**Background**

A university's marine seismology group records distant earthquakes on the deep seabed. It needs a pop-up broadband ocean bottom seismometer. A ship drops it, it sinks freely and records alone, and on an acoustic command it leaves its ballast behind and rises to be collected. Each instrument is refitted and used again. Ten a year are wanted. This is a premium product, because a lost instrument also loses a year of data. What stays on the seabed should be cheap.

**Goals**

- Work at depths down to 6,000 m.
- Record for 350 days at a mean electrical draw of 0.9 W.
- Work on slopes of up to 15°. The seismometer must be brought within 2° of level, where its own centring takes over.
- Keep resonances of the seismometer's mount out of its band, 360 s to 50 Hz.
- Drift by less than 0.5 s over a deployment. The clock is set and checked on deck without opening the instrument.
- Surface within 3 hours of the command, even if the recording batteries are flat.
- Once afloat, be findable by radio and by light, and still answer acoustically.

**Constraints**

- The seismometer is given: 168 mm across, 240 mm high, 10 kg, 10 to 18 V. It is located by a 110 mm spigot and held by six M5 threads on a 136 mm circle.
- Deck space, antenna included: 1.1 m wide, 1.6 m long, 1.0 m high.
- Launch mass: 270 kg at most.
- One crane hook lifts it. The lifting point must carry 4,800 N in the ship's heave.
- A year in cold seawater must not spoil the parts that come back.
- No lead ballast.

**Design reasoning**

**What 6,000 m does to the lift**

At 6,000 m the pressure is 60.5 MPa, and whatever resists it must also float. I want the seismometer, cells and recorder in one housing. Several glass spheres would float too, but they would split these between housings with deep-water connectors in between. So I choose one sphere that is both hull and float.

I settle on 650 mm outside with a 15 mm wall. The stress at the inner face is 1.5 × 60.5 × 325³ / (325³ − 310³) = 687 MPa. Titanium grade 5 yields at 830. Grade 2, at about 275 MPa, would yield near 2,400 m. Strong aluminium held to 375 MPa needs a 29 mm wall, and that bare shell weighs 98 kg against 84 in titanium. The 14 kg difference is more than my whole spare lift.

The sphere displaces 147 kg of seawater. With flange, frame and fittings I estimate 154 kg displaced and 144 kg of float, so about 10 kg of lift. At 600 mm the bare sphere's surplus of 63 kg would shrink to 50, and the lift would be gone.

For drag I take a coefficient of 0.7 on the sphere's 0.33 m². Then 98 N gives √(2 × 98 / (1,025 × 0.7 × 0.33)) = 0.9 m/s, or under two hours from the bottom.

Each half is hot-pressed between dies, then milled and ground. Cutting one from solid would start with a 550 kg block. The halves meet on flat faces. The land inside the O-ring groove is 16 mm wide and carries 20 MN at 628 MPa. The eight M6 screws carry none of that; they hold the halves together at the surface. The hull has one hole, 28 mm, in a pole thickened to 36. A block over it carries four connectors, a relief valve in case a cell vents, and the lifting bail.

**A hull that shrinks under its fittings**

The flange moves inward by about 1 mm at depth, so nothing stiff may be bolted rigidly all round it. Outside, a girdle of 14 mm titanium tube carries two shelves, four tabs and two rails. It hangs under the flange on eight shoulder screws with disc springs, 600 N each, in radial slots. One fixed screw per shelf stands close to the release link; there the shelf follows the flange and the girdle gives.

Inside, the chassis hangs on six thin ledges just under the joint, again with slots and springs. Two aluminium rings and six webs make a box, and six packs of twelve lithium cells stand in it. They hold 6 × 15.6 V × 90 Ah = 8.4 kWh, which is 390 days at 0.9 W.

**Levelling without a soft mount**

A 15° slope plus uneven mud asks for about 20° on each of two axes. A free pendulum is simpler, but with 12 kg hanging 10 mm below the axis it has only 0.04 N m to right itself at 2°. It would also still need a lock. I drive both axes.

A small gear motor gives 0.25 N m at 90 rpm. Through a single-start worm and a sector of an 80-tooth wheel at 35 % efficiency that makes 7 N m and 6.7° a second. The worm's 3.6° lead angle locks itself.

Backlash would still let the sensor rattle. On each clamp a spring pinches a steel quadrant between two bronze faces with 65 N at a radius of 50 mm: 2 × 0.2 × 65 × 0.05 = 1.3 N m. The outer axis has two clamps and the inner axis one. Gravity adds about 0.5 N m at full tilt, so the outer motor needs roughly 3 of its 7 N m. Limit switches trip just past 20°, and a pin stops the swing at 21.25°. Two 6901 bearings carry each axis, preloaded to 200 N, four times the axial weight at full tilt.

**Letting go after a year**

A motorised hook would have to turn after a year in seawater. I use two bought electrolytic links with no moving parts. Half the anchor pulls 360 N on each, and I allow 900 in a heave. A shoulder screw over disc springs presets 1,200 N however hard it is tightened, so the heave can't open the joint. The two foil necks, 10 × 0.4 mm each, then see 150 MPa.

At 1 A for 15 minutes, 900 / 96,485 × 47.9 / 4 = 0.11 g of titanium dissolves, which is a 3 mm band of both necks. The bronze cage over the front link is the cathode. The transponder has its own battery, so flat recording cells don't matter.

Curved saddles under the shelves sit on steel arches through PET liners, and pegs enter acetal bushes. Titanium touches no steel there, and the float lifts straight off.

The anchor is mild steel bar: four 970 mm bars and four 90 mm round weights, sawn, welded and painted. It is cheap to leave behind.

**Being found**

A beacon standing upright on the frame would pass the 1.0 m height limit, so beacon and flasher lie along the rails, pointing forward. A 2 kg stainless steel 316 weight on an arm behind the transducer turns the surfaced float on its side. The whip and the light then stand up and the transducer hangs in the water.

**Making, wiring, servicing**

At ten a year only the hull earns dies. Shelves, tabs, chassis rings and the deck are laser-cut, most gimbal parts are milled or turned, and the acetal parts are machined from stock.

Sensor and motor leads cross the gimbal in free loops held at both ends. Inside the lid a slack loom lets the upper half be lifted and unplugged. The electronics deck comes off after nine screws and three braces, because its leads slip sideways out of slots. That gives access to the packs and their straps.

Assembly starts with anchor and release. Foot and girdle frame then go on the lower shell, the chassis with its gimbal goes in, and the lid closes it. The float is then lowered onto its stands, the link screws go in from above, and the outside gear follows.

Two 40 GB disks hold 350 days of three 24-bit channels at 200 samples a second, 54 GB.

**Check against the brief**

- **6,000 m: to be tested.** The ledge fillets bear an estimated 740 MPa, and no place more than 750, against 830. I expect collapse at 1.3 times the service pressure. A proof test at 1.25 times would leave a small permanent set, so I would prove it at 1.1.
- **350 days: met at rated capacity**, with 390. Whether the 10 % between them covers cold cells and losses in the blocking diodes is to be tested.
- **15° slope: met**, 20° on each axis. Levelling to within 2° is to be tested.
- **No resonance in band: missed by the electronics deck's plate and the anchor's stands, to be tested for the sensor.** I estimate 60 Hz for the sensor, and only with the packs taped tight in the upper ring. On its posts alone the electronics deck would sway at about 42 Hz, inside the band, and it stands on the same chassis. With 3 kg that is a stiffness of (2π × 42)² × 3 = 0.21 kN/mm. Thicker posts would gain little, because the sheet at their ends gives too. So three slanting braces of 2 mm aluminium run from every second post's head to the upper ring, each beside a web. They add an estimated 1 kN/mm sideways, which lifts the deck to 42 × √(1.21 / 0.21) = 101 Hz. Its loaded 3 mm plate still bends up and down inside the band. With a bending stiffness of 177 N m and 17 kg/m², a plate held round a 236 mm radius gives 4.98 / (2π × 0.236²) × √(177 / 17) = 46 Hz. The cases on it stiffen it and its openings weaken it, so the true figure is to be tested. Before release the plate must be thicker: 5 mm gives 46 × √((5 / 3)³ × 3 / 3.76) = 88 Hz, and costs 0.8 kg of lift, longer screws and thicker grommets. The model still has 3 mm. The stands' four M16 rods are free over 168 mm, and even with both ends held fast give 4 × 12 × 210,000 × 1,800 / 168³ = 3.8 kN/mm. Under the 144 kg float that is √(3,800,000 / 144) / (2π) = 26 Hz. They need diagonal braces, which aren't drawn yet.
- **Clock: met if the 0.01 ppm includes a year's ageing**, which its maker has to confirm. Over 350 days that is 0.30 s of the 0.5 allowed, and the deck lead carries the time pulses.
- **Surfacing in 3 hours: to be tested.** I expect a little over two. Both links must part, and the rear one burns with its cathode at the far side of the sphere. The transponder's 13 Ah, less 0.5 for the burn, allow 1.5 mA over 350 days, to be checked against its standby draw.
- **Found afloat: to be tested** in water.
- **Deck space: met**, about 0.98 × 1.45 × 0.84 m of 1.1 × 1.6 × 1.0, over weights, whip and lifting rope.
- **Launch mass: met**, 240 kg of 270 as the design figure. The pieces add up to about 218.
- **Lifting, 4,800 N: met** by calculation for bail and block, not shown for the shelves. The bail bears an estimated 350 MPa of 830, and the block's four M8 screws 33. The tightest piece further down is the shelf, at an estimated 230 MPa of 275 with 900 N on its link. But the springs hold 1,200 N there, and the 300 N left on the saddles bend it too. Both together have to be worked out before release, and the 6 mm shelf made thicker if they pass 275.
- **Seawater for a year: to be tested.** The frame and its screws are titanium, and bushes, liners, plastic posts, tape and pads keep the steel anchor, the bronze cage and the aluminium housings off the frame. The stainless steel weight and the nickel alloy springs do touch it, and the cage touches its own titanium rods; all three have to prove themselves.
- **No lead ballast: met.**
- **Given seismometer: met.** The cradle has a 170 mm bore for its 168, the 110 mm seat and six M5 screws on 136 mm, and the packs' 15.6 V lie within 10 to 18.
- **Cost: not costed.** Ten kilograms of lift is thin, so every added part has to be weighed.

design.py (build123d, millimetres) builds the pieces and their assembly, and ends with product, the parts list, where each made piece names the folder of its shop programs. Its other words: bodies: what moves as one, the first standing still; joins: how the copies of a body hold; joints: a tree, each at 0 in the pose drawn; holds_by: the pair that keeps a setting, or hand, or load; couples: gears, screws, belts and cables; followers: pushed along until they touch; springs: their two ends; cables: drawn only; order: each copy with the way it comes from, and how far; show: about six seconds of the product at work; comes_out: pulls right out; yearly: how many are made in a year; spec: the ratings, loads, sizes and flows of such a product; drives: what moves each axis. Part 1 of 4:

FILE: design.py
"""Pop-up broadband ocean bottom seismometer: a titanium sphere with a levelled sensor, on a steel anchor that it drops."""

import math
from functools import cache

from build123d import *


# Standard parts, by thread diameter
PITCH = {2: 0.4, 2.5: 0.45, 3: 0.5, 4: 0.7, 5: 0.8, 6: 1, 8: 1.25, 12: 1.75, 16: 2}
TAP_DRILL = {2: 1.6, 3: 2.5, 4: 3.3, 5: 4.2, 6: 5, 8: 6.8, 12: 10.2, 16: 14}
CLEAR = {2.5: 2.9, 3: 3.4, 4: 4.5, 5: 5.5, 6: 6.6, 8: 9, 12: 13.5, 16: 17.5}
HEAD = {2: (3.8, 1.5), 2.5: (4.5, 2), 3: (5.5, 2.5), 4: (7, 3), 5: (8.5, 4), 6: (10, 5), 8: (13, 6)}  # ISO 4762: head, key
BUTTON = {4: (7.6, 2.2, 2.5), 5: (9.5, 2.75, 3)}  # ISO 7380: head, its height, key
NUT = {4: (7, 3.2), 5: (8, 4.7), 6: (10, 5.2), 8: (13, 6.8), 12: (18, 10.8), 16: (24, 14.8)}  # ISO 4032: across flats, height
LOCK_NUT = {5: 6.2, 6: 7, 8: 9.2}  # ISO 7040: height with its nylon insert
WASHER = {2: (2.2, 5, 0.3), 4: (4.3, 9, 0.8), 5: (5.3, 10, 1), 6: (6.4, 12, 1.6), 8: (8.4, 16, 1.6), 12: (13, 24, 2.5)}  # ISO 7089: bore, outside, thickness
LARGE_WASHER = {4: (4.3, 12, 1), 5: (5.3, 15, 1.2), 6: (6.4, 18, 1.6), 10: (10.5, 30, 2.5)}  # ISO 7093
GIMBAL_BEARING, WORM_BEARING = (12, 24, 6), (10, 22, 6)  # 6901 and 6900: bore, outside, width
RUN_OUT = 2.5  # pitches of drilled hole under a blind thread
PIN_D, PIN_L, PIN_WALL, PIN_CHAMFER, PIN_SLOT = 4, 30, 0.8, 0.75, 0.48  # ISO 8752
WAVE_T, WAVE_H, WAVES, WAVE_NEST = 0.3, 1.2, 4, 3  # wave washers, nested and drawn as pressed
WAVE_W = {GIMBAL_BEARING: 2.4, WORM_BEARING: 1.9}  # 200 N on a gimbal axis, four times its axial weight at full tilt; 90 N on a worm, twice its thrust
WAVE_ROOM = WAVE_H + (WAVE_NEST - 1) * WAVE_T
DISC = {6: (6.2, 12.5, 0.7, 0.8), 8: (8.2, 16, 0.9, 1.1), 10: (10.2, 20, 1.1, 1.28), 12: (12.2, 25, 0.9, 1.15)}  # DIN 2093: bore, outside, thickness, height as pressed
CLINCH_SHANK, CLINCH_D, CLINCH_H = (5.4, 0.9), 7.9, 2  # M4

# Anchor
BAR, BAR_L = 16, 970
WEIGHT_D, WEIGHT_L = 90, 300
WEIGHT_LIFT = 20.5  # of a weight's axis over its bar
WEIGHT_OUT = math.sqrt((WEIGHT_D / 2) ** 2 - WEIGHT_LIFT**2) + BAR / 2
BAR_TOP = WEIGHT_D / 2 - WEIGHT_LIFT
STAND_Y, SIDE_BAR_X = 385, 395
END_BAR_Y = STAND_Y - WEIGHT_OUT
U_ROD, U_SPAN, U_L, U_BEND = 8, 32, 60, 8
CORNER_PLATE, CORNER_T = 56, 5
ROD_M, ROD_X, ROD_L, ROD_DEPTH = 16, 97, 240, 28
SPOT_D, SPOT_Z = 30, WEIGHT_D / 2 - 3
JAM_Z = 155
CROSS_L, CROSS_W, CROSS_T, CROSS_TOP = 270, 60, 8, 293
ARCH_R, ARCH_T, ARCH_ANGLE = 32, 4, 120
ARCH_Z = CROSS_TOP - ARCH_R * math.cos(math.radians(ARCH_ANGLE / 2))
LINER_R, LINER_T, LINER_ANGLE, LINER_W = ARCH_R + ARCH_T, 1.5, 112, 56
SADDLE_R, SADDLE_T, SADDLE_ANGLE, SADDLE_W, SADDLE_HOLE = LINER_R + LINER_T, 3, 80, 50, 8.2
STUD_D, STUD_L, STUD_THREAD, STUD_PEG = 8, 60, 35, 10  # a stud's plain end goes on through its saddle into the arch, and locates the float along y
PEG_HOLE, PEG_LINER_HOLE, PEG_BUSH_BORE, PEG_BUSH_L, PEG_BUSH_Z = 12, 13, 8.1, 10.5, 303  # a bush keeps the peg off the steel, and is captive between stand rod and saddle

# Release
BLOCK_L, BLOCK_W, BLOCK_H = 68, 50, 22
CAP_L, CAP_W, CAP_T = 64, 46, 10
RELEASE_HOLES = [(x, y) for x in (-23, 23) for y in (-14, 14)]
BURN_L, BURN_W, BURN_T, BURN_CORNER, WINDOW = 36, 42, 3, 6, (24, 28)
BURN_PLAY, BURN_LIFT = 0.5, 0.2  # the foot finds its place under the head before it is drawn up against the cap
NECK_W, NECK_T, NECK_H, NECK_GAP, NECK_GRIP, NECK_POT = 10, 0.4, 17, 2, 3, 5
LINK_AF, LINK_CORNER, LINK_H, LINK_THREAD, LINK_PLAY = 22, 4, 16, 14.5, 0.1  # the hexagon stands 4 deep in its shelf, which takes the screw's torque
LINK_LEAD, LINK_LEAD_HOLE, LINK_LEAD_SLOT, LINK_GROMMET = (38, -21), 10, 5, (7, 1.5)  # a link's lead slips in from the shelf's edge, and a slit grommet holds its plug
LINK_PLUG_D, LINK_PLUG_L, LINK_PLUG_TAIL, LINK_PLUG_NOSE = 10, 20, 7.4, 8
LINK_SHOULDER, LINK_DISCS = (10, 16), 9  # the shoulder seats on the link's head, and leaves the springs 1.6 off solid at 1200 N; half the anchor pulls with 360 N, 900 in a heave
CAGE_L, CAGE_W, CAGE_H, CAGE_T, CAGE_BEND, CAGE_SIDE = 122, 86, 72, 1.2, 2.5, 38
CAGE_Y, CAGE_TOP = -392, 431
MESH, MESH_WIRE = (9, 7), 2
CAGE_POST_X, CAGE_POST_D = 53, 16
CAGE_SPIGOT, CAGE_SPIGOT_L = 10, 5.5  # insulates the bronze cage from the titanium frame
CAGE_DISCS, CAGE_ROD_L = 5, 115  # the springs give 1 mm, and a post shortens by 0.4 at depth
TERMINAL_T = 0.8

# Sphere
CENTRE_Z = 366
SPHERE_R = 325
WALL = 15  # bears 690 MPa at 6000 m, and collapses at 1.3 times that depth
FLANGE_R, FLANGE_T, FLANGE_FILLET = 344, 13, 4
BOLT_R, BOLTS = 336, 8
DOWEL_ANGLES, DOWEL_DEPTH, DOWEL_SLIP = (10, 170), 9, 6.3
HUB_R, HUB_MOUTH, HUB_DRAFT, HUB_BLEND = 308, 150, 3, 180  # the land inside the groove is 16 wide, and carries 20 MN at 6000 m
SEAL_R, SEAL_CORD, GROOVE_W, GROOVE_DEPTH, GROOVE_ROOT = 327.5, 5.3, 7, 4.1, 2
POLE_R, POLE_Z = 49, 335  # a cone rises from the sphere to the top block's flat
KEEL_Z = 330  # the flat over the foot
BOSS_R, BOSS_Z, BOSS_BLEND = 20, 299, 20  # the wall thickens inward too, so that the neck's edge bears no more than the plain wall
LUGS, LUG_Z, LUG_T, LUG_R, LUG_IN = 6, 23, 8, 291, 283  # thin ledges just under the joint, where the hub is thickest and bears least
LUG_NOSE, LUG_FLANK, LUG_BLEND, LUG_FILLET, LUG_BAND = 10, 35, 20, 8, 0.45  # between them a band stands proud of the ground wall
FOOT_D, FOOT_H, FOOT_BOSS, FOOT_BOLT_R, FOOT_SINK, FOOT_SINK_D = 130, 32, 5, 35, 16, 19
POLE_THREAD, KEEL_THREAD = 14, 9

# Top block
TOP_D, TOP_H, TOP_FLATS, TOP_BASE, TOP_TURN = 96, 56, 84, 8, 45
TOP_BOLT_R, SCALLOP_W, SCALLOP_R = 38, 24, 41
NECK_D, NECK_L, NECK_PLAY, TOP_BORE, TOP_BORE_Z = 28, 5, 0.5, 22, 42  # the shell's bore closes by 0.16 at 6000 m, and stays clear of this pilot
NECK_RING, NECK_GROOVE = (40, 3), (4, 2.3)  # a face seal: bore and cord, width and depth
PORT_Z, PORT_D, PORT_SCREWS = 26, 14, [(u, v) for u in (-10, 10) for v in (-10, 10)]
PORT_FLANGE_T, PLUG_END = 4, 80
LOCK_WIRE, LOCK_WIRE_Z = 2, 27  # holes in the plugs' rings and the cap
VALVE_AF, VALVE_H = 24, 11
VALVE_RING, VALVE_GROOVE = (16, 2), (2.7, 1.5)  # under the vacuum port's head
BAIL_D, BAIL_SPAN, BAIL_H, BAIL_DEPTH = 10, 60, 60, 10  # bent hot from grade 5; twice the launch weight on its crown gives 350 MPa

# Girdle frame
FRAME_T = 6
FRAME_TOP = CENTRE_Z - FLANGE_T
GIRDLE_R, GIRDLE_D, GIRDLE_WALL = 352, 14, 2
GIRDLE_Z = FRAME_TOP - FRAME_T - GIRDLE_D / 2
TAB_IN, TAB_OUT, TAB_W, TAB_ANGLE = 329, 362, 28, 180 / BOLTS
FRAME_SHOULDER, FRAME_SLOT, FRAME_DISCS = (8, 12), 9, 4  # the flange shrinks by 1 mm on the radius at 6000 m, and its screws slide in radial slots under 600 N each
SHELF_L, SHELF_OUT = 230, 415  # a flange screw clamps each shelf close to its link; the shelf follows the flange inward, and the girdle gives
RAIL, RAIL_T, RAIL_LEAN, RAIL_ENDS, RAIL_HOLE_X, RAIL_CORNER = 20, 3, 10, (-290, 50), 12, 8
RAIL_HOLES = (-255, -225, -175, -125, -75, -25, 25)
RAIL_X, RAIL_Z = GIRDLE_R + GIRDLE_D / 2, FRAME_TOP - FRAME_T - RAIL
STRAP_Y = 338
STRAP_IN = math.sqrt(RAIL_X**2 - STRAP_Y**2)
STRAP_OUT = (RAIL_X - (STRAP_Y + RAIL_T) * math.sin(math.radians(RAIL_LEAN))) / math.cos(math.radians(RAIL_LEAN))

# Recovery aids and transducer
AID_D, BEACON_JOINTS, FLASHER_TUBE, FLASHER_L = 43, (28, 347, 529, 916), 315, 388
AID_THREAD, AID_SPIGOT = 36, 14
BEACON_RING_D, BEACON_RING_L, BEACON_RING_BORE = 49, 12, 36  # the ring that turns its pressure switch
BEACON_Z, BEACON_REAR, BEACON_HANGERS = 276, 105, (RAIL_HOLES[1], RAIL_HOLES[6])
FLASHER_Z, FLASHER_REAR, FLASHER_HANGERS = 291, -20, (RAIL_HOLES[0], RAIL_HOLES[4])
HANGER_D, HANGER_LEG, HANGER_THREAD, HANGER_STUD_L = 8, 42, 20, 40
SLEEVE_D, SLEEVE_W = 45, 14  # insulates an aluminium housing from its titanium hanger
HANGER_PAD = (38, 22, 3)
HANGER_R = (SLEEVE_D + HANGER_D) / 2
HANGER_PLATE_L, HANGER_PLATE_W, HANGER_PLATE_T = 76, 22, 4
DUCER_Y, DUCER_Z, DUCER_D, DUCER_H, DUCER_STEM, DUCER_BOLT_R = 430, 516, 104, 60, 26, 36
DUCER_BASE_T, DUCER_POST_X, DUCER_POST_D, DUCER_ROD, DUCER_ROD_L, DUCER_DISCS = 28, 69, 18, 12, 190, 1
DUCER_BAND, DUCER_BUCKLE = (0.8, 9), (5, 16)
DUCER_BASE = [(84, -62), (84, -20), (70, 35), (32, 74)]  # half of its outline
GUARD_D, GUARD_BORE, GUARD_T, GUARD_TOP, GUARD_PIN_R, GUARD_PINS, GUARD_PIN_L = 144, 112, 12, 583, 64, 6, 80
GUARD_PIN_D, GUARD_HOLE, GUARD_KNURL = 5, 4.95, 10  # each end is knurled where it sits in the plastic
TRIM_Y, TRIM, TRIM_RECESS, TRIM_SLOT = 525, (98, 86, 35), (56, 46, 9), (50, 7)  # 2 kg of stainless steel turns the surfaced float on its side, whip and flasher up
TRIM_SCREWS = [(-15, -12), (15, 12)]
ARM_W, ARM_BRIDGE = 26, 44
JOINT_D, JOINT_L, TAPE_D, TAPE_W = 16, 116, 19, 19
JOINT_NOSE = 12  # locking thread
JOINT_BEARINGS, JOINT_RISE, JOINT_TILT, TIE_W, TIE_T = (-49, 6.5), 30, 26, 3.6, 1.2
TIE_SPAN = (GIRDLE_D + TAPE_D) / 2
RELEASE_LEAD, LEAD_TIE_BEARING, LEAD_TIE_RISE = 6, -43.5, 25  # a second tie holds the lead itself, just past the front joint

# Chassis: two rings and six webs make a box, which hangs on the lugs by its upper ring
MOUNT_R, MOUNT_FLAT, MOUNT_IN, MOUNT_T, MOUNT_Z = 287, 280, 178, 5, 264
MOUNT_TOP = MOUNT_Z + MOUNT_T
SPOKE_WINDOW, SPOKE_WINDOW_AT = (70, 24), (230, 24)
UPPER_R, UPPER_IN, UPPER_T, UPPER_Z = 297, 200, 4, CENTRE_Z - LUG_Z
UPPER_TOP = UPPER_Z + UPPER_T
STAY_W, STAY_ROOT = 14, (210, 61)  # a stay runs from the upper ring to each pillar's shoulder: width; radius and bearing of its root
LUG_SHOULDER, LUG_SLOT, LUG_DISCS = (8, 10), 8.4, 4  # 600 N presses the ring on each lug, and lets the shell shrink under it
WEB_IN, WEB_OUT, WEB_T, WEB_H, WEB_RIM, WEB_BRACE, WEB_CORNER = 204, 279, 8, UPPER_Z - MOUNT_TOP, 12, 10, 4.5
WEB_SCREWS, WEB_THREAD = (WEB_IN + WEB_RIM / 2, WEB_OUT - WEB_RIM / 2), 11
TOE_H, TOE_KNEE, TOE_RISE, TOE_SCREW, TOE_HOLES = 26, 184, 52, 178, (7, 19)  # a buttress is a web with a toe that backs its pillar
PACKS, PACK_R, PACK_H, PACK_SINK, CELL_D, CELL_ROWS = 6, 229, 115, 2, 33.5, (3, 4, 5)
CELL_ROW = CELL_D * math.sin(math.radians(60))
PACK_PLUG_H, PACK_VOLTS, PACK_SLEEVE = 8, 15.6, 0.2
PACK_TAPE_W, PACK_TAPE_T = 12, 0.5  # each pack is taped up to a push fit in the upper ring, so that it cannot rock, and braces the two rings
PAD_T, PAD_SQUEEZE, PAD_L = 6, 2, 128
HOOP_W, HOOP_T, HOOP_BEND, HOOP_IN, HOOP_OUT, HOOP_HOLE_Y = 22, 2, 2, 68, 91, 82
PACK_TOP = MOUNT_TOP - PACK_SINK + PACK_H
HOOP_H = PACK_TOP + PAD_T - PAD_SQUEEZE - UPPER_TOP
POSTS, POST_R, POST_TURN, POST_D, POST_THREAD = 6, 236, 5, 12, 14
DECK_R, DECK_FLAT, DECK_T, DECK_Z = 248, 215, 3, CENTRE_Z + 165
DECK_TOP = DECK_Z + DECK_T
BRACE_T, BRACE_BEND, BRACE_W, BRACE_FOOT, BRACE_Y, BRACE_KNEE = 2, 2, 16, 17, 93, 24  # three braces keep the deck from swaying within the sensor's band
BRACE_R = DECK_FLAT + BRACE_T + BRACE_BEND + 0.5  # they pass outside the deck's edge, and lift off before it

# Gimbal
GIMBAL_Z, GIMBAL_RANGE = CENTRE_Z - 10, 21  # the limit switches trip just past 20 degrees
GIMBAL_SHIFT = 6  # ring and cradle stand off the outer axis, and so balance the inner drive
SENSOR_D, SENSOR_H, SENSOR_PILOT, SENSOR_BOLT_R, SENSOR_BOLTS = 168, 240, 110, 68, 6
CRADLE_R, CRADLE_FLAT, CRADLE_BORE, SKIRT_R, CRADLE_FLOOR, VENT_D, VENTS = 99, 97, 170, 88, 8, 25, 12
VENT_Z = (-50, -88)  # the upper row lets the clamps' bolts through
RING_IN, RING_R, RING_FLAT, RING_H = 108, 130, 126, 32
STEP = RING_FLAT - CRADLE_FLAT  # from a stub shaft's shoulder to the face that carries its cap
PILLAR_X, PILLAR_T, PILLAR_FOOT, PILLAR_HEAD, PILLAR_TOP = RING_FLAT + STEP, 18, 80, 52, 26
PILLAR_H = GIMBAL_Z - MOUNT_TOP
PILLAR_SCREW, PILLAR_DOWEL, PILLAR_STAY, PILLAR_SHOULDER = 28, 12, 33.5, UPPER_Z - GIMBAL_Z
PILLAR_VENT_D, PILLAR_VENT_AT = 22, (22, -50)
CAP_SCREWS = [(x, y) for x in (-19, 19) for y in (-9, 9)]
SPIGOT_L, SPIGOT_BORE, FIT = 3, 20, 0.04
STUB_L, STUB_PIN, STUB_COLLAR = 11, 6, 15.5
IDLE_CAP = (48, 28, 4)
CLIP_R, CLIP_ANGLES, CLIP_T, CLIP_LEG = 124, (115, -30), 1.2, 8
SENSOR_LEAD, MOTOR_LEAD = 6, 4

# Friction clamps, on both pillars and on the inner axis' idle side: x across, y up, z out along the axis
# A spring pinches the swung part's quadrant against a fixed pad with 65 N. It slips at 1.3 N m for the motor, and at rest holds the axis past shaft, key and backlash,
# so that the sensor's lowest mode lies at 60 Hz, above its band
CLAMP_R, CLAMP_BOLT, CLAMP_BOLT_L = 50, 5, 50
QUADRANT_T, QUADRANT_W, QUADRANT_WAIST, QUADRANT_R, QUADRANT_ANGLE, QUADRANT_BORE, QUADRANT_SLOT = 2, 38, 22, 60, 32, 16, 5.6
QUADRANT_SCREWS = [(x, y) for x in (-14, 14) for y in (-10, 10)]
SHOE_D, SHOE_L, SHOE_SHANK, SHOE_SHANK_L = 12, STEP - PILLAR_T - QUADRANT_T, 8, 12
BRACKET_W, BRACKET_FOOT, BRACKET_ARM, BRACKET_END, BRACKET_SCREW = 68, 8, 38, 10, (28, -12)
SPRING_D, SPRING_WIRE, SPRING_COILS, SPRING_FREE, SPRING_L, SPRING_SINK = 12, 1.8, 4, 17, 14, 4

# Worm drive, the same on both axes: x along the worm, y up, z out along the axis
MODULE, TEETH, PRESSURE, BACKLASH, WORM_D, WORM_FACE = 1, 80, 20, 0.12, 16, 22
LEAD_ANGLE = math.degrees(math.asin(MODULE / WORM_D))  # 3.6 degrees: it locks itself
LEAD = math.pi * MODULE / math.cos(math.radians(LEAD_ANGLE))
WHEEL_R = TEETH * LEAD / (2 * math.pi)
WORM_Y, WORM_Z = WHEEL_R + WORM_D / 2, 23
SECTOR_T, SECTOR_TEETH, SECTOR_BORE, TAIL_Y, TAIL_R, SECTOR_VENT_D, SECTOR_VENT_AT = 12, 18, 10, -25, 7, 16, (10.5, 22)
KEY, KEY_L, KEY_SHAFT, KEY_HUB = 3, 8, 1.8, 1.4  # DIN 6885
PLATE_W, PLATE_Y, PLATE_T, PLATE_STEP, PLATE_SINK = 96, (-38, 69), 8, 2, 4.4
HOUSING_X, HOUSING_Y, HOUSING_Z = (-35, 41), (-15, 21), (PLATE_T - PLATE_STEP - WORM_Z, 15)
HOUSING_SCREWS, HOUSING_ARC = [(-22, 16), (22, 16)], 43
JOURNAL_X, WORM_END, WORM_SHANK, SET_SCREW_X, MOTOR_BORE = 24, 40, 13, 36, 4.02
WORM_SHOULDER, WORM_POCKET = (18.5, 2), 22.5
END_PLATE, END_T, END_SCREWS = 30, 3, [(u, v) for u in (-11.5, 11.5) for v in (-11.5, 11.5)]
MOTOR_D, GEARBOX_L, CAN_L, MOTOR_BOSS, MOTOR_PCD, MOTOR_SHAFT_L = 22, 21.7, 32, 12, 17, 12
STOP_ANGLE, SWITCH_PRESS, SWITCH_TRAVEL = GIMBAL_RANGE + 0.25, 0.8, 1  # a switch trips at 0.5, and is pressed 0.9 at the stop; its screws let it be set 0.17 either way
SWITCH, SWITCH_BELOW, SWITCH_HOLES, SWITCH_PLUNGER, SWITCH_TAGS = (19.8, 10.2, 6.4), 2.9, 9.5, (-2.5, 8.9), (-8, 0.8, 8)
STOP_PIN_D, STOP_PIN_L = 6, 28

# Electronics deck: places on the deck, sizes, and each board's sockets
BOARD_T, STANDOFF_L, STANDOFF_AF, BOARD_EDGE, SOCKET_H = 1.6, 20, 5.5, 4, 7
POWER_AT, POWER_BOARD = (-75, 0), (100, 64)
POWER_SOCKETS = {**{f"J{k + 1}": (14 * k - 35, 22) for k in range(PACKS)}, "J7": (12, -23), "J8": (30, -23)}
LEVEL_AT, LEVEL_BOARD = (80, 0), (90, 64)
LEVEL_SOCKETS = {"J1": (-28, -23), "J2": (34, 12), "J3": (34, -12), "J4": (0, -23)}
RECORDER_AT, RECORDER_BOARD = (0, -125), (160, 104)
RECORDER_SOCKETS = {"J1": (-20, 44), "J2": (-50, 44), "J3": (56, 44), "J4": (-2, 44), "J5": (14, 44), "J6": (0, -44), "J8": (34, 44)}
DISK, DISK_X, DISK_HOLES = (70, 100, 9.5), 35.5, (61.7, 76.6)  # SFF-8201
COVER_L, COVER_W, COVER_H, COVER_T, COVER_BEND, COVER_FOOT = 172, 128, 42, 1, 1, 16
COVER_SLOT = (140, 16)
COVER_SCREWS = [(x * (COVER_L / 2 + COVER_FOOT - 6), y * 45) for x in (-1, 1) for y in (-1, 1)]
PONDER_AT, PONDER = (20, 108), (150, 64, 40)
RESERVE_AT, RESERVE = (0, 178), (120, 60, 36)
DRYER_AT, DRYER = (-135, 112), (70, 18)
CLOCK_AT, CLOCK = (175, -25), (70, 50, 22)
GROMMETS, GROMMET_R = {"packs": 165, "motors": 15, "sensor": 195}, 198  # bearings
GROMMET_HOLE, GROMMET_SLOT, DECK_GROMMET = 20, 14, (15, 2)  # slit grommets in slots to the edge: the unplugged leads come out sideways, and the deck lifts off with its disks
DECK_VENTS, DECK_VENT_D = [(135, 100), (148, -98), (-142, -102), (-168, 0), POWER_AT, LEVEL_AT, PONDER_AT], 58

# Turned profiles: (radius, z) or (radius, z, chamfer)
FOOT_PROFILE = [(0, 0), (POLE_R, 0, 0.5), (POLE_R, FOOT_BOSS), (FOOT_D / 2, FOOT_BOSS, 2), (FOOT_D / 2, FOOT_H, 2), (0, FOOT_H)]
PEG_BUSH_PROFILE = [(PEG_BUSH_BORE / 2, 0), (PEG_HOLE / 2 + 0.025, 0, 0.5), (PEG_HOLE / 2 + 0.025, PEG_BUSH_L), (PEG_BUSH_BORE / 2, PEG_BUSH_L, 0.6)]
STUD_PROFILE = [(0, 0), (STUD_D / 2, 0, 1), (STUD_D / 2, STUD_L, 0.8), (0, STUD_L)]
PILOT_R = (NECK_D - NECK_PLAY) / 2
TOP_PROFILE = [(TOP_BORE / 2, -NECK_L, 1), (PILOT_R, -NECK_L, 1), (PILOT_R, 0), (TOP_D / 2, 0, 0.5), (TOP_D / 2, TOP_H, 1), (0, TOP_H), (0, TOP_BORE_Z), (TOP_BORE / 2, TOP_BORE_Z)]
CAGE_POST_L, POST_L = CAGE_TOP - CAGE_T - NUT[6][1] - FRAME_TOP, DECK_Z - UPPER_TOP
ARM_TOP, DUCER_NUT_Z = FRAME_TOP + FRAME_T, DUCER_Z - DUCER_BASE_T - WASHER[DUCER_ROD][2] - DUCER_ROD / 2
DUCER_POST_L = DUCER_NUT_Z - ARM_TOP - DUCER_ROD / 2
CAGE_POST_PROFILE = [(CLEAR[6] / 2, -CAGE_SPIGOT_L), (CAGE_SPIGOT / 2 - 0.15, -CAGE_SPIGOT_L, 0.3), (CAGE_SPIGOT / 2 - 0.15, 0), (CAGE_POST_D / 2, 0, 0.5), (CAGE_POST_D / 2, CAGE_POST_L, 0.5), (CLEAR[6] / 2, CAGE_POST_L)]
GUARD_PROFILE = [(GUARD_BORE / 2, 0, 1), (GUARD_D / 2, 0, 1), (GUARD_D / 2, GUARD_T, 1), (GUARD_BORE / 2, GUARD_T, 1)]
GUARD_PIN_PROFILE = [(0, 0), (GUARD_PIN_D / 2, 0, 0.5), (GUARD_PIN_D / 2, GUARD_PIN_L, 0.5), (0, GUARD_PIN_L)]
RING_PROFILE = [(RING_IN, -RING_H / 2, 0.5), (RING_R, -RING_H / 2, 0.5), (RING_R, RING_H / 2, 0.5), (RING_IN, RING_H / 2, 0.5)]
CRADLE_FOOT = -SENSOR_H / 2 - CRADLE_FLOOR
CRADLE_PROFILE = [(SENSOR_PILOT / 2, CRADLE_FOOT, 0.5), (SKIRT_R, CRADLE_FOOT, 1), (SKIRT_R, -RING_H / 2), (CRADLE_R, -RING_H / 2, 0.5), (CRADLE_R, RING_H / 2, 0.5),
                  (CRADLE_BORE / 2, RING_H / 2, 1), (CRADLE_BORE / 2, -SENSOR_H / 2), (SENSOR_PILOT / 2, -SENSOR_H / 2, 0.5)]
BEARING_Z = -SPIGOT_L - GIMBAL_BEARING[2]
PILLAR_SEAT = 0.3 - BEARING_Z  # the outer ring floats this side of its shoulder
JOURNAL_R, SEAT_R, SECTOR_Z = GIMBAL_BEARING[0] / 2 + 0.005, SECTOR_BORE / 2 - 0.01, WORM_Z - SECTOR_T / 2
STUB = [(0, -STEP - STUB_L), (JOURNAL_R - 0.015, -STEP - STUB_L, 0.5), (JOURNAL_R - 0.015, -STEP), (STUB_COLLAR / 2, -STEP, 0.3), (STUB_COLLAR / 2, BEARING_Z, 0.3), (JOURNAL_R, BEARING_Z)]
IDLE_SHAFT_PROFILE = [*STUB, (JOURNAL_R, -SPIGOT_L + 1, 0.5), (0, -SPIGOT_L + 1)]
SHAFT_END = SECTOR_Z + SECTOR_T - 0.5
DRIVE_SHAFT_PROFILE = [*STUB, (JOURNAL_R, -SPIGOT_L), (JOURNAL_R - 0.1, -SPIGOT_L + 1), (JOURNAL_R - 0.1, SECTOR_Z, 0.2), (SEAT_R, SECTOR_Z), (SEAT_R, SHAFT_END, 0.3), (0, SHAFT_END)]
WORM_JOURNAL_R, WORM_TIP_R, JOURNAL_END = WORM_BEARING[0] / 2 + 0.005, WORM_D / 2 + MODULE, JOURNAL_X + WORM_BEARING[2]
WORM_PROFILE = [(0, -JOURNAL_END), (WORM_JOURNAL_R, -JOURNAL_END, 0.5), (WORM_JOURNAL_R, -JOURNAL_X), (WORM_SHANK / 2, -JOURNAL_X, 0.3), (WORM_SHANK / 2, -WORM_FACE / 2), (WORM_TIP_R, -WORM_FACE / 2, 2),
                (WORM_TIP_R, WORM_FACE / 2, 2), (WORM_SHANK / 2, WORM_FACE / 2), (WORM_SHANK / 2, JOURNAL_X, 0.3), (WORM_JOURNAL_R, JOURNAL_X), (WORM_JOURNAL_R, WORM_END, 0.5), (0, WORM_END)]
SHOE_BORE = WASHER[CLAMP_BOLT][0]
SHOE_PROFILE = [(SHOE_BORE / 2, -SHOE_L), (SHOE_D / 2, -SHOE_L, 0.3), (SHOE_D / 2, 0), (SHOE_SHANK / 2 + 0.015, 0), (SHOE_SHANK / 2 + 0.015, SHOE_SHANK_L, 0.4), (SHOE_BORE / 2, SHOE_SHANK_L)]

UP, DOWN = (Align.CENTER, Align.CENTER, Align.MIN), (Align.CENTER, Align.CENTER, Align.MAX)
FLIP = Rot(180, 0, 0)


def polar(radius, angle):
    return radius * math.cos(math.radians(angle)), radius * math.sin(math.radians(angle))


def circle_of(radius, count, first=0):
    return [polar(radius, first + 360 * k / count) for k in range(count)]


def corners(length, width, inset=0):
    return [(x * (length / 2 - inset), y * (width / 2 - inset)) for x in (-1, 1) for y in (-1, 1)]


def shifted(points, by):
    return [(x + by[0], y + by[1]) for x, y in points]


def both_sides(x, y):
    return [(-x, y), (x, y)]


def turned(points, angle):
    return [polar(math.hypot(x, y), math.degrees(math.atan2(y, x)) + angle) for x, y in points]


def facing(angle, radius, z=0):
    """An upright plane that looks outward at that bearing, its y pointing up."""
    return Plane((*polar(radius, angle), z), (*polar(1, angle + 90), 0), (*polar(1, angle), 0))


def chamfered(profile):
    """A profile's points, with its chamfers cut."""
    points = []
    for before, (r, z, *edge), after in zip(profile[-1:] + profile[:-1], profile, profile[1:] + profile[:1]):
        for a, b, *_ in (before, after) if edge else ():
            share = edge[0] / math.hypot(a - r, b - z)
            points.append((r + (a - r) * share, z + (b - z) * share))
        if not edge:
            points.append((r, z))
    return points


def half_section(profile):
    with BuildSketch(Plane.XZ) as half:
        Polygon(*chamfered(profile), align=None)
    return half.sketch


def drilled(d, depth):
    """Holes down from the open locations."""
    Cylinder(d / 2, depth, align=DOWN, mode=Mode.SUBTRACT)


def tapped(d, depth):
    """Blind threads down from the open locations, over their tap drill's run-out."""
    drilled(d, depth)
    drilled(TAP_DRILL[d], depth + RUN_OUT * PITCH[d])


def lead_in(d, width=0.5):
    """Chamfers the mouths of bores at the open locations."""
    Cone(d / 2, d / 2 + width, width, align=DOWN, mode=Mode.SUBTRACT)


# Hole patterns
FLANGE_BOLTS, TAB_BOLTS = circle_of(BOLT_R, BOLTS), circle_of(BOLT_R, BOLTS, TAB_ANGLE)
TOP_BOLTS, FOOT_BOLTS, LUG_BOLTS, POST_HOLES = circle_of(TOP_BOLT_R, 4), circle_of(FOOT_BOLT_R, 3), circle_of(LUG_R, LUGS), circle_of(POST_R, POSTS, POST_TURN)
SHELF_BOLTS = FLANGE_BOLTS[BOLTS // 4::BOLTS // 2]
WEB_ANGLES = [360 * k / LUGS for k in range(LUGS)]
WEB_HOLES = [polar(radius, a) for a in WEB_ANGLES for radius in WEB_SCREWS]
TOE_FEET, STAY_HOLES = both_sides(TOE_SCREW, 0), both_sides(PILLAR_X - PILLAR_T / 2, PILLAR_STAY)
PACK_ANGLES = [360 * (k + 0.5) / PACKS for k in range(PACKS)]
CELLS = [((row - 1) * CELL_ROW, (k - (count - 1) / 2) * CELL_D) for row, count in enumerate(CELL_ROWS) for k in range(count)]
HOOP_SCREWS = [p for a in PACK_ANGLES for p in turned([(PACK_R, -HOOP_HOLE_Y), (PACK_R, HOOP_HOLE_Y)], a)]
BRACE_ANGLES = [POST_TURN + 360 * (k + 0.5) / POSTS for k in range(1, POSTS, 2)]  # clear of the outer motor and the packs' leads
BRACE_HEAD, BRACE_SCREW = shifted([polar(POST_R, -180 / POSTS)], (-BRACE_R, 0))[0], (BRACE_FOOT - BRACE_W / 2, BRACE_Y)
BRACE_FEET = [p for a in BRACE_ANGLES for p in turned(shifted([BRACE_SCREW], (BRACE_R, 0)), a)]
PILLAR_SCREWS, PILLAR_DOWELS = (corners(2 * PILLAR_X - PILLAR_T, 2 * y) for y in (PILLAR_SCREW, PILLAR_DOWEL))
DUCER_BOLTS, GUARD_HOLES = circle_of(DUCER_BOLT_R, 4, 45), circle_of(GUARD_PIN_R, GUARD_PINS)
DUCER_POSTS = [(x, STAND_Y - DUCER_Y) for x in (-DUCER_POST_X, DUCER_POST_X)]
CAGE_POSTS = [(x, -STAND_Y - CAGE_Y) for x in (-CAGE_POST_X, CAGE_POST_X)]
SENSOR_HOLES = circle_of(SENSOR_BOLT_R, SENSOR_BOLTS)
BOARD_SCREWS = [p for at, size in ((POWER_AT, POWER_BOARD), (LEVEL_AT, LEVEL_BOARD), (RECORDER_AT, RECORDER_BOARD)) for p in shifted(corners(*size, BOARD_EDGE), at)]
DISKS = shifted([(-DISK_X, 0), (DISK_X, 0)], RECORDER_AT)
DISK_SCREWS = [p for at in DISKS for p in shifted(corners(*DISK_HOLES), at)]
CASE_SCREWS = [p for at, size in ((PONDER_AT, PONDER), (RESERVE_AT, RESERVE), (CLOCK_AT, CLOCK)) for p in shifted(corners(*size[:2], 8), at)]
DECK_NUTS = [*shifted(COVER_SCREWS, RECORDER_AT), DRYER_AT]
STRIKE_X, STRIKE_Y = polar(-TAIL_Y, GIMBAL_RANGE - 90)
SWITCH_PLACES = [Pos(side * (STRIKE_X + STOP_PIN_D / 2 - SWITCH_PRESS), STRIKE_Y, PLATE_T) * Rot(0, 0, 90 * side) * Pos(-SWITCH_PLUNGER[0], -SWITCH_PLUNGER[1]) for side in (1, -1)]
SWITCH_SCREWS = [tuple((at * Pos(x, 0)).position)[:2] for at in SWITCH_PLACES for x in (-SWITCH_HOLES / 2, SWITCH_HOLES / 2)]


# ---------------------------------------------------------------- Anchor
@cache
def make_anchor_bar():
    with BuildPart() as bar:
        Box(BAR_L, BAR, BAR)
    return bar.part


@cache
def make_side_weight():
    with BuildPart() as weight:
        Cylinder(WEIGHT_D / 2, WEIGHT_L, rotation=(0, 90, 0))
    return weight.part


@cache
def make_stand_weight():
    with BuildPart() as weight:
        add(make_side_weight())
        with Locations((-ROD_X, 0, SPOT_Z), (ROD_X, 0, SPOT_Z)):
            Cylinder(SPOT_D / 2, WEIGHT_D, align=UP, mode=Mode.SUBTRACT)  # seats of the lock nuts
            tapped(ROD_M, ROD_DEPTH)
    return weight.part


@cache
def make_corner_plate():
    with BuildPart() as plate:
        with BuildSketch():
            RectangleRounded(CORNER_PLATE, CORNER_PLATE, 3)
            with GridLocations(U_SPAN, U_SPAN, 2, 2):
                Circle(CLEAR[U_ROD] / 2, mode=Mode.SUBTRACT)
        extrude(amount=CORNER_T)
    return plate.part


@cache
def make_cross_plate():
    with BuildPart() as plate:
        with BuildSketch():
            RectangleRounded(CROSS_L, CROSS_W, 2)
            with GridLocations(2 * ROD_X, 0, 2, 1):
                Circle(CLEAR[ROD_M] / 2, mode=Mode.SUBTRACT)
        extrude(amount=CROSS_T)
        with Locations(Plane.XY.offset(CROSS_T)), Locations(*RELEASE_HOLES):
            drilled(5, CROSS_T)  # M5
    return plate.part


def rolled_strip(radius, thickness, angle, width, hole):
    """A strip rolled about y, with a hole in its crown."""
    with BuildPart() as strip:
        with BuildSketch(Plane.XY.rotated((0, angle / 2 - 90, 0))):
            with Locations((radius + thickness / 2, 0)):
                Rectangle(thickness, width)
        revolve(axis=Axis((0, 0, 0), (0, -1, 0)), revolution_arc=angle)
        Cylinder(hole / 2, 2 * radius, align=UP, mode=Mode.SUBTRACT)
    return strip.part


@cache
def make_arch():
    return rolled_strip(ARCH_R, ARCH_T, ARCH_ANGLE, CROSS_W, PEG_HOLE)


@cache
def make_liner():
    return rolled_strip(LINER_R, LINER_T, LINER_ANGLE, LINER_W, PEG_LINER_HOLE)


@cache
def make_saddle():
    return rolled_strip(SADDLE_R, SADDLE_T, SADDLE_ANGLE, SADDLE_W, SADDLE_HOLE)


@cache
def make_saddle_stud():
    """Drawn rod, h9, with an M8 thread on its upper end only. It takes the float's side load in bending."""
    with BuildPart() as stud:
        revolve(half_section(STUD_PROFILE), Axis.Z)
    return stud.part


@cache
def make_peg_bush():
    with BuildPart() as bush:
        revolve(half_section(PEG_BUSH_PROFILE), Axis.Z)
    return bush.part


# ---------------------------------------------------------------- Release
def burn_recess():
    """Holds the burn plate 2 clear of the screws, which would short it to the anchor."""
    with BuildSketch() as recess:
        RectangleRounded(BURN_L + 2 * BURN_PLAY, BURN_W + 2 * BURN_PLAY, BURN_CORNER + BURN_PLAY)
    return recess.sketch


@cache
def make_release_block():
    with BuildPart() as block:
        with BuildSketch():
            RectangleRounded(BLOCK_L, BLOCK_W, 2)
        extrude(amount=BLOCK_H)
        extrude(Pos(0, 0, BLOCK_H) * burn_recess(), -BURN_T - BURN_LIFT, mode=Mode.SUBTRACT)
        with Locations((0, 0, BLOCK_H)), Locations(*RELEASE_HOLES):
            drilled(CLEAR[5], BLOCK_H)
    return block.part


@cache
def make_release_cap():
    with BuildPart() as cap:
        with BuildSketch():
            RectangleRounded(CAP_L, CAP_W, 3)
            RectangleRounded(*WINDOW, 3, mode=Mode.SUBTRACT)  # passes the link's head, and lets the sea reach the necks
            with Locations(*RELEASE_HOLES):
                Circle(CLEAR[5] / 2, mode=Mode.SUBTRACT)
        extrude(amount=CAP_T)
    return cap.part


@cache
def make_cage_post():
    with BuildPart() as post:
        revolve(half_section(CAGE_POST_PROFILE), Axis.Z)
    return post.part


def folded_wall(height, thickness, bend, foot=0):
    """Section of a wall folded down from a top whose outer corner is the origin, with a foot folded outward."""
    with BuildSketch() as wall:
        with BuildLine():
            path = [(-thickness - bend - 1, 0), (0, 0), (0, -height)] if not foot else [(-thickness - bend - 1, 0), (0, 0), (0, thickness - height), (foot, thickness - height), (foot, -height)]
            Polyline(*path, (-thickness, -height), (-thickness, -thickness), (path[0][0], -thickness), close=True)
        make_face()
        rounds = {(0, 0): bend + thickness, (-thickness, -thickness): bend, **({(0, thickness - height): bend, (-thickness, -height): bend + thickness} if foot else {})}
        for corner, radius in rounds.items():
            fillet(wall.vertices().sort_by_distance(corner)[0], radius)
    return wall.sketch


def wall_plane(angle, radius, along=0):
    """Where a wall's section stands: x points outward at that bearing, y up."""
    (x, y), = turned([(radius, along)], angle)
    return Plane((x, y, 0), (*polar(1, angle), 0), (*polar(1, angle - 90), 0))


CAGE_SET = CAGE_T + CAGE_BEND
CAGE_SIDE_Y = CAGE_SET + 1 + CAGE_SIDE / 2 - CAGE_W / 2
CAGE_WALLS = [(angle, CAGE_W / 2, 0, CAGE_L - 2 * CAGE_SET) for angle in (90, 270)] + [(0, CAGE_L / 2, CAGE_SIDE_Y, CAGE_SIDE), (180, CAGE_L / 2, -CAGE_SIDE_Y, CAGE_SIDE)]  # bearing, radius, middle, width
MESH_ROWS, MESH_DROP = 9, CAGE_H / 2 + 2


def mesh(width, rows):
    """Centres of the openings in a panel of the cage."""
    count = int((width - MESH_WIRE) // MESH[0])
    return [((i - (count - 1) / 2) * MESH[0], (j - (rows - 1) / 2) * MESH[1]) for j in range(rows) for i in range(count)]


CAGE_ROOF = [p for p in mesh(CAGE_L - 8, 10) if min(math.dist(p, post) for post in CAGE_POSTS) > 11]


@cache
def make_cage():
    opening = (MESH[0] - MESH_WIRE, MESH[1] - MESH_WIRE, 4 * CAGE_T)
    with BuildPart() as cage:
        Box(CAGE_L - 2 * CAGE_SET, CAGE_W - 2 * CAGE_SET, CAGE_T, align=DOWN)
        for angle, radius, along, width in CAGE_WALLS:
            extrude(wall_plane(angle, radius, along) * folded_wall(CAGE_H, CAGE_T, CAGE_BEND), width / 2, both=True)
        with Locations(*CAGE_POSTS):
            drilled(CLEAR[6], CAGE_T)
        with Locations(*CAGE_ROOF, *[facing(angle, radius, -MESH_DROP).location * Pos(u + along, v) for angle, radius, along, width in CAGE_WALLS for u, v in mesh(width, MESH_ROWS)]):
            Box(*opening, mode=Mode.SUBTRACT)
    return cage.part


# ---------------------------------------------------------------- Sphere
def cone_foot(radius, pole):
    """The elevation at which a cone from that point touches a sphere."""
    return math.degrees(math.atan2(pole[1], pole[0]) - math.acos(radius / math.hypot(*pole)))


def hub_radius(z):
    """Of the hub's drafted inner face."""
    lean = math.radians(HUB_DRAFT)
    return HUB_R + HUB_MOUTH * (1 / math.cos(lean) - 1) - z * math.tan(lean)


def dome_section(upper):
    """Wall, hub, flange and pole of a half. Both faces run without a kink, also across the joint; the upper pole has a boss round its neck."""
    root, pole = math.degrees(math.asin(FLANGE_T / SPHERE_R)), POLE_Z if upper else KEEL_Z
    hub = HUB_DRAFT + math.degrees(math.acos(hub_radius(0) * math.cos(math.radians(HUB_DRAFT)) / (SPHERE_R - WALL)))
    with BuildSketch(Plane.XZ) as half:
        with BuildLine():
            outside = CenterArc((0, 0), SPHERE_R, root, cone_foot(SPHERE_R, (POLE_R, pole)) - root)
            inside = CenterArc((0, 0), SPHERE_R - WALL, hub, 90 - BOSS_BLEND * upper - hub)
            mouth = CenterArc((HUB_R - HUB_MOUTH, 0), HUB_MOUTH, 0, HUB_DRAFT)
            if upper:
                TangentArc(inside @ 1, (BOSS_R, BOSS_Z), tangent=inside % 1)
            Polyline(outside @ 1, (POLE_R, pole), (0, pole), *([(0, BOSS_Z), (BOSS_R, BOSS_Z)] if upper else [inside @ 1]))
            Line(inside @ 0, mouth @ 1)
            Polyline(mouth @ 0, (FLANGE_R, 0), (FLANGE_R, FLANGE_T), outside @ 0)
        make_face()
        fillet(half.vertices().sort_by_distance(outside @ 0)[0], FLANGE_FILLET)
        fillet(half.vertices().sort_by_distance(inside @ 0)[0], HUB_BLEND)
    return half.sketch


def flange_holes(hand, dowel):
    with Locations(Plane.XY.reverse()):
        with Locations(*FLANGE_BOLTS):
            drilled(CLEAR[6], FLANGE_T)
        with Locations(*TAB_BOLTS):
            drilled(6, FLANGE_T)  # M6, for the girdle frame
        with Locations(*[polar(BOLT_R, hand * a) for a in DOWEL_ANGLES]):
            drilled(dowel, DOWEL_DEPTH)


@cache
def make_upper_shell():
    with BuildPart() as shell:
        revolve(dome_section(upper=True), Axis.Z)
        flange_holes(-1, DOWEL_SLIP)
        with Locations((0, 0, POLE_Z)):
            drilled(NECK_D, POLE_Z - BOSS_Z)
            lead_in(NECK_D, 1)
            with Locations(*TOP_BOLTS):
                tapped(8, POLE_THREAD)
    return shell.part


LUG_SPAN = (LUG_Z - LUG_FILLET - 0.5, LUG_Z + LUG_T + LUG_FILLET + 0.5)  # heights between which the lugs and their fillets stand


def lug_section():
    """A ledge all round the hub, from which the lugs are left standing; their fillets bear 740 MPa at 6000 m."""
    (low, high), nose, middle = LUG_SPAN, LUG_IN - 2, SPHERE_R - WALL / 2
    roots = [(hub_radius(z), z) for z in (LUG_Z, LUG_Z + LUG_T)]
    with BuildSketch(Plane.XZ) as ledge:
        Polygon((middle, low), (middle, high), (hub_radius(high), high), roots[1], (nose, LUG_Z + LUG_T), (nose, LUG_Z), roots[0], (hub_radius(low), low), align=None)
        for root in roots:
            fillet(ledge.vertices().sort_by_distance(root)[0], LUG_FILLET)
    return ledge.sketch


def lug_bays():
    """The mouth with its six lugs, seen where their fillets begin."""
    flank = math.radians(LUG_FLANK)
    with BuildSketch(Plane.XY.offset(LUG_SPAN[0])) as bays:
        Circle(hub_radius(LUG_SPAN[0]) - LUG_BAND)
        with PolarLocations(LUG_IN + LUG_NOSE - LUG_NOSE / math.sin(flank), LUGS):
            Polygon((0, 0), polar(4 * LUG_BLEND, -LUG_FLANK), polar(4 * LUG_BLEND, LUG_FLANK), align=None, mode=Mode.SUBTRACT)
        fillet(bays.vertices().filter_by(lambda corner: math.hypot(corner.X, corner.Y) < LUG_R), LUG_NOSE)
        fillet(bays.vertices().filter_by(lambda corner: math.hypot(corner.X, corner.Y) > LUG_R), LUG_BLEND)
    return bays.sketch


def seal_groove():
    """The O-ring's groove, with a round root."""
    with BuildSketch(Plane.XZ) as groove:
        with Locations((SEAL_R, 0)):
            RectangleRounded(GROOVE_W, 2 * GROOVE_DEPTH, GROOVE_ROOT)
    return groove.sketch

@cache
def make_lower_shell():
    """Built dome up, like the upper half."""
    with BuildPart() as shell:
        revolve(Rot(0, 0, 180 / LUGS) * (dome_section(upper=False) + lug_section()), Axis.Z)
        extrude(lug_bays(), LUG_SPAN[1] - LUG_SPAN[0], taper=HUB_DRAFT, mode=Mode.SUBTRACT)
        with Locations(Plane.XY.offset(LUG_Z).reverse()), Locations(*LUG_BOLTS):
            drilled(6, LUG_T)  # M6
        revolve(seal_groove(), Axis.Z, mode=Mode.SUBTRACT)
        flange_holes(1, 6)
        with Locations((0, 0, KEEL_Z)), Locations(*FOOT_BOLTS):
            tapped(6, KEEL_THREAD)
    return shell.part


@cache
def make_foot():
    with BuildPart() as foot:
        revolve(half_section(FOOT_PROFILE), Axis.Z)
        with Locations((0, 0, FOOT_H)), Locations(*FOOT_BOLTS):
            drilled(CLEAR[6], FOOT_H)
            drilled(FOOT_SINK_D, FOOT_SINK)
    return foot.part


def face_groove(ring, groove):
    """Up from z = 0. Pressure comes from outside, so the O-ring lies on the inner flank."""
    with BuildSketch() as annulus:
        Circle(ring[0] / 2 + groove[0])
        Circle(ring[0] / 2, mode=Mode.SUBTRACT)
    extrude(annulus.sketch, groove[1], mode=Mode.SUBTRACT)


@cache
def make_top_block():
    with BuildPart() as block:
        revolve(half_section(TOP_PROFILE), Axis.Z)
        face_groove(NECK_RING, NECK_GROOVE)
        with BuildSketch(Plane.XY.offset(TOP_BASE)):  # flats for the connectors, scallops for the screws
            Rectangle(2 * TOP_D, 2 * TOP_D)
            Rectangle(TOP_FLATS, TOP_FLATS, mode=Mode.SUBTRACT)
            with PolarLocations(SCALLOP_R + SCALLOP_W, 4, 45):
                SlotCenterToCenter(2 * SCALLOP_W, SCALLOP_W)
        extrude(amount=TOP_H, mode=Mode.SUBTRACT)
        with Locations((0, 0, TOP_BASE)), Locations(*turned(TOP_BOLTS, 45)):
            drilled(CLEAR[8], TOP_BASE)
        with Locations((0, 0, TOP_H)):
            drilled(12, TOP_H - TOP_BORE_Z)  # M12, for the vacuum port
            with GridLocations(BAIL_SPAN, 0, 2, 1):
                drilled(BAIL_D + 0.2, BAIL_DEPTH)
        with Locations(*[facing(a, TOP_FLATS / 2, PORT_Z) for a in range(0, 360, 90)]):
            drilled(PORT_D, TOP_FLATS / 2 - 8)
            lead_in(PORT_D)
            with Locations(*PORT_SCREWS):
                tapped(4, 8)
    return block.part


def staple(d, span, leg):
    """Rod bent to a half circle about the origin, its legs down."""
    with BuildPart() as rod:
        with BuildLine(Plane.XZ):
            Line((span / 2, -leg), (span / 2, 0))
            CenterArc((0, 0), span / 2, 0, 180)
            Line((-span / 2, 0), (-span / 2, -leg))
        with BuildSketch(Plane((span / 2, 0, -leg))):
            Circle(d / 2)
        sweep()
    return rod.part


BAIL_LEG = BAIL_H - BAIL_SPAN / 2 + BAIL_DEPTH


@cache
def make_bail():
    return staple(BAIL_D, BAIL_SPAN, BAIL_LEG)


# ---------------------------------------------------------------- Girdle frame
@cache
def make_girdle():
    with BuildPart() as girdle:
        with BuildSketch(Plane.XZ):
            with Locations((GIRDLE_R, 0)):
                Circle(GIRDLE_D / 2)
                Circle(GIRDLE_D / 2 - GIRDLE_WALL, mode=Mode.SUBTRACT)
        revolve(axis=Axis.Z)
    return girdle.part


def frame_slot():
    """From a screw's place toward the sphere, which lies along -x."""
    with BuildSketch() as slot:
        SlotCenterPoint((-FRAME_SLOT, 0), (0, 0), FRAME_SLOT)
    return slot.sketch


@cache
def make_tab():
    with BuildPart() as tab:
        with BuildSketch():
            with Locations(((TAB_IN + TAB_OUT) / 2 - BOLT_R, 0)):
                RectangleRounded(TAB_OUT - TAB_IN, TAB_W, 2)
            add(frame_slot(), mode=Mode.SUBTRACT)
        extrude(amount=FRAME_T)
    return tab.part


def link_hexagon(play=0):
    with BuildSketch() as head:
        RegularPolygon((LINK_AF + play) / 2, 6, major_radius=False, rotation=30)
        fillet(head.vertices(), LINK_CORNER + play / 2)
    return head.sketch


@cache
def shelf_blank(post_x, post_hole, hand):
    """The origin is on the link; the sphere lies toward +y."""
    ear = turned([(TAB_OUT + 4, TAB_W / 2), (TAB_IN - 10, TAB_W / 2)], TAB_ANGLE - 90)
    half = [(SHELF_L / 2, -SHELF_OUT), (SHELF_L / 2, -RAIL_X + 8), *ear]
    with BuildPart() as plate:
        with BuildSketch() as outline:
            Polygon(*shifted(half + [(-x, y) for x, y in reversed(half)], (0, STAND_Y)), align=None)
            fillet(outline.vertices().group_by(Axis.Y)[0], 10)
            with Locations((0, STAND_Y)):
                Circle(TAB_IN, mode=Mode.SUBTRACT)
                with PolarLocations(BOLT_R, 2, -90 - TAB_ANGLE, 2 * TAB_ANGLE, endpoint=True):
                    add(frame_slot(), mode=Mode.SUBTRACT)
            with Locations((hand * LINK_LEAD[0], LINK_LEAD[1])):
                Circle(LINK_LEAD_HOLE / 2, mode=Mode.SUBTRACT)
                Rectangle(LINK_LEAD_SLOT, SHELF_OUT - STAND_Y, align=(Align.CENTER, Align.MAX), mode=Mode.SUBTRACT)
            with GridLocations(2 * ROD_X, 0, 2, 1):
                Circle(CLEAR[STUD_D] / 2, mode=Mode.SUBTRACT)
            with GridLocations(2 * post_x, 0, 2, 1):
                Circle(post_hole / 2, mode=Mode.SUBTRACT)
        extrude(amount=FRAME_T)
    return plate.part


FRONT_SHELF, REAR_SHELF, SHELF_SCREW = (CAGE_POST_X, CAGE_SPIGOT, 1), (DUCER_POST_X, CLEAR[DUCER_ROD], -1), (0, STAND_Y - BOLT_R)


def shelf(sizes):
    with BuildPart() as plate:
        add(shelf_blank(*sizes))
        extrude(link_hexagon(LINK_PLAY), FRAME_T, mode=Mode.SUBTRACT)
        with Locations((*SHELF_SCREW, FRAME_T)):
            drilled(CLEAR[6], FRAME_T)
    return plate.part


@cache
def make_front_shelf():
    return shelf(FRONT_SHELF)


@cache
def make_rear_shelf():
    return shelf(REAR_SHELF)


@cache
def make_trim_arm():
    """A fork under the nuts of the transducer's rods. The origin is under the weight."""
    reach, back = TRIM_Y - STAND_Y + ARM_W / 2, ARM_BRIDGE / 2
    with BuildPart() as arm:
        with BuildSketch() as outline:
            with Locations((0, back)):
                Rectangle(2 * DUCER_POST_X + ARM_W, reach + back, align=(Align.CENTER, Align.MAX))
            with Locations((0, -back)):
                Rectangle(2 * DUCER_POST_X - ARM_W, reach, align=(Align.CENTER, Align.MAX), mode=Mode.SUBTRACT)
            fillet(outline.vertices(), 10)
            with Locations((0, STAND_Y - TRIM_Y)), GridLocations(2 * DUCER_POST_X, 0, 2, 1):
                Circle(CLEAR[DUCER_ROD] / 2, mode=Mode.SUBTRACT)
            with Locations(*TRIM_SCREWS):
                Circle(CLEAR[6] / 2, mode=Mode.SUBTRACT)
        extrude(amount=FRAME_T)
    return arm.part


@cache
def make_strap():
    with BuildPart() as strap:
        Box(STRAP_OUT - STRAP_IN, RAIL_T, RAIL)
    return strap.part


@cache
def make_right_rail():
    with BuildPart() as rail:
        with BuildSketch(Plane.XZ.offset(-RAIL_ENDS[1])):
            Rectangle(RAIL, RAIL_T, align=Align.MIN)
            Rectangle(RAIL_T, RAIL, align=Align.MIN)
        extrude(amount=RAIL_ENDS[1] - RAIL_ENDS[0])
        fillet(rail.edges().filter_by(Axis.Z).group_by(Axis.X)[-1], RAIL_CORNER)
        with Locations(*[(RAIL_HOLE_X, y, RAIL_T) for y in RAIL_HOLES]):
            drilled(CLEAR[6], RAIL_T)
    return rail.part


@cache
def make_left_rail():
    with BuildPart() as rail:
        mirror(make_right_rail(), Plane.YZ)
    return rail.part


@cache
def make_hanger():
    return staple(HANGER_D, 2 * HANGER_R, HANGER_LEG)


@cache
def make_hanger_plate():
    with BuildPart() as plate:
        with BuildSketch():
            RectangleRounded(HANGER_PLATE_L, HANGER_PLATE_W, 3)
            with GridLocations(2 * HANGER_R, 0, 2, 1):
                Circle(CLEAR[HANGER_D] / 2, mode=Mode.SUBTRACT)
        extrude(amount=HANGER_PLATE_T)
    return plate.part


@cache
def make_hanger_pad():
    with BuildPart() as pad:
        with BuildSketch():
            RectangleRounded(*HANGER_PAD[:2], 2)
        extrude(amount=HANGER_PAD[2])
    return pad.part


# ---------------------------------------------------------------- Transducer guard
GUARD_PIN_DEPTH = GUARD_PIN_L - (GUARD_TOP - DUCER_Z) + 2


@cache
def make_transducer_base():
    with BuildPart() as base:
        with BuildSketch() as outline:
            Polygon(*DUCER_BASE, *[(-x, y) for x, y in reversed(DUCER_BASE)], align=None)
            fillet(outline.vertices(), 2)
        extrude(amount=-DUCER_BASE_T)
        drilled(DUCER_STEM + 0.2, DUCER_BASE_T)
        with Locations(*DUCER_POSTS):
            drilled(CLEAR[DUCER_ROD], DUCER_BASE_T)
        with Locations(*DUCER_BOLTS):
            drilled(CLEAR[5], DUCER_BASE_T)
        with Locations(*GUARD_HOLES):
            drilled(GUARD_HOLE, GUARD_PIN_DEPTH)
    return base.part


@cache
def make_guard_ring():
    with BuildPart() as ring:
        revolve(half_section(GUARD_PROFILE), Axis.Z)
        with Locations((0, 0, GUARD_T)), Locations(*GUARD_HOLES):
            drilled(GUARD_HOLE, GUARD_T)
    return ring.part


@cache
def make_guard_pin():
    with BuildPart() as pin:
        revolve(half_section(GUARD_PIN_PROFILE), Axis.Z)
    return pin.part


@cache
def make_transducer_post():
    """A sleeve over the rod's thread; nuts on the rod carry the base."""
    with BuildPart() as post:
        with BuildSketch():
            Circle(DUCER_POST_D / 2)
            Circle(WASHER[DUCER_ROD][0] / 2, mode=Mode.SUBTRACT)
        extrude(amount=DUCER_POST_L)
    return post.part


# ---------------------------------------------------------------- Chassis
def pack_seat(margin):
    """A pack's trapezium, that far outside its corner cells' centres."""
    with BuildSketch() as seat:
        Polygon(CELLS[0], CELLS[-CELL_ROWS[-1]], CELLS[-1], CELLS[CELL_ROWS[0] - 1], align=None)
        offset(amount=margin)
    return seat.sketch


SEAT_MARGIN, WINDOW_MARGIN = CELL_D / 2 + 0.6, 5


@cache
def mounting_ring_blank():
    with BuildPart() as ring:
        with BuildSketch():
            Circle(MOUNT_R)
            RegularPolygon(MOUNT_FLAT, 2 * LUGS, major_radius=False, rotation=90 / LUGS, mode=Mode.INTERSECT)  # its flats pass the lugs
            Circle(MOUNT_IN, mode=Mode.SUBTRACT)
            with PolarLocations(MOUNT_IN, 2):
                RectangleRounded(2 * (MOUNT_IN - PILLAR_X + PILLAR_T), PILLAR_FOOT + 10, 5)  # tongues under the pillars
            with PolarLocations(PACK_R, PACKS, PACK_ANGLES[0]):
                add(pack_seat(WINDOW_MARGIN), mode=Mode.SUBTRACT)
            with PolarLocations(SPOKE_WINDOW_AT[0], LUGS), GridLocations(0, 2 * SPOKE_WINDOW_AT[1], 1, 2):
                SlotOverall(*SPOKE_WINDOW, mode=Mode.SUBTRACT)
        extrude(amount=MOUNT_T)
    return ring.part


@cache
def make_mounting_ring():
    with BuildPart() as ring:
        add(mounting_ring_blank())
        with BuildSketch(Plane.XY.offset(MOUNT_T)):  # a tray for each pack
            with PolarLocations(PACK_R, PACKS, PACK_ANGLES[0]):
                add(pack_seat(SEAT_MARGIN))
        extrude(amount=-PACK_SINK, mode=Mode.SUBTRACT)
        with Locations((0, 0, MOUNT_T)):
            for d, points in ((CLEAR[6], PILLAR_SCREWS), (CLEAR[4], WEB_HOLES + TOE_FEET), (4, PILLAR_DOWELS)):
                with Locations(*points):
                    drilled(d, MOUNT_T)
    return ring.part
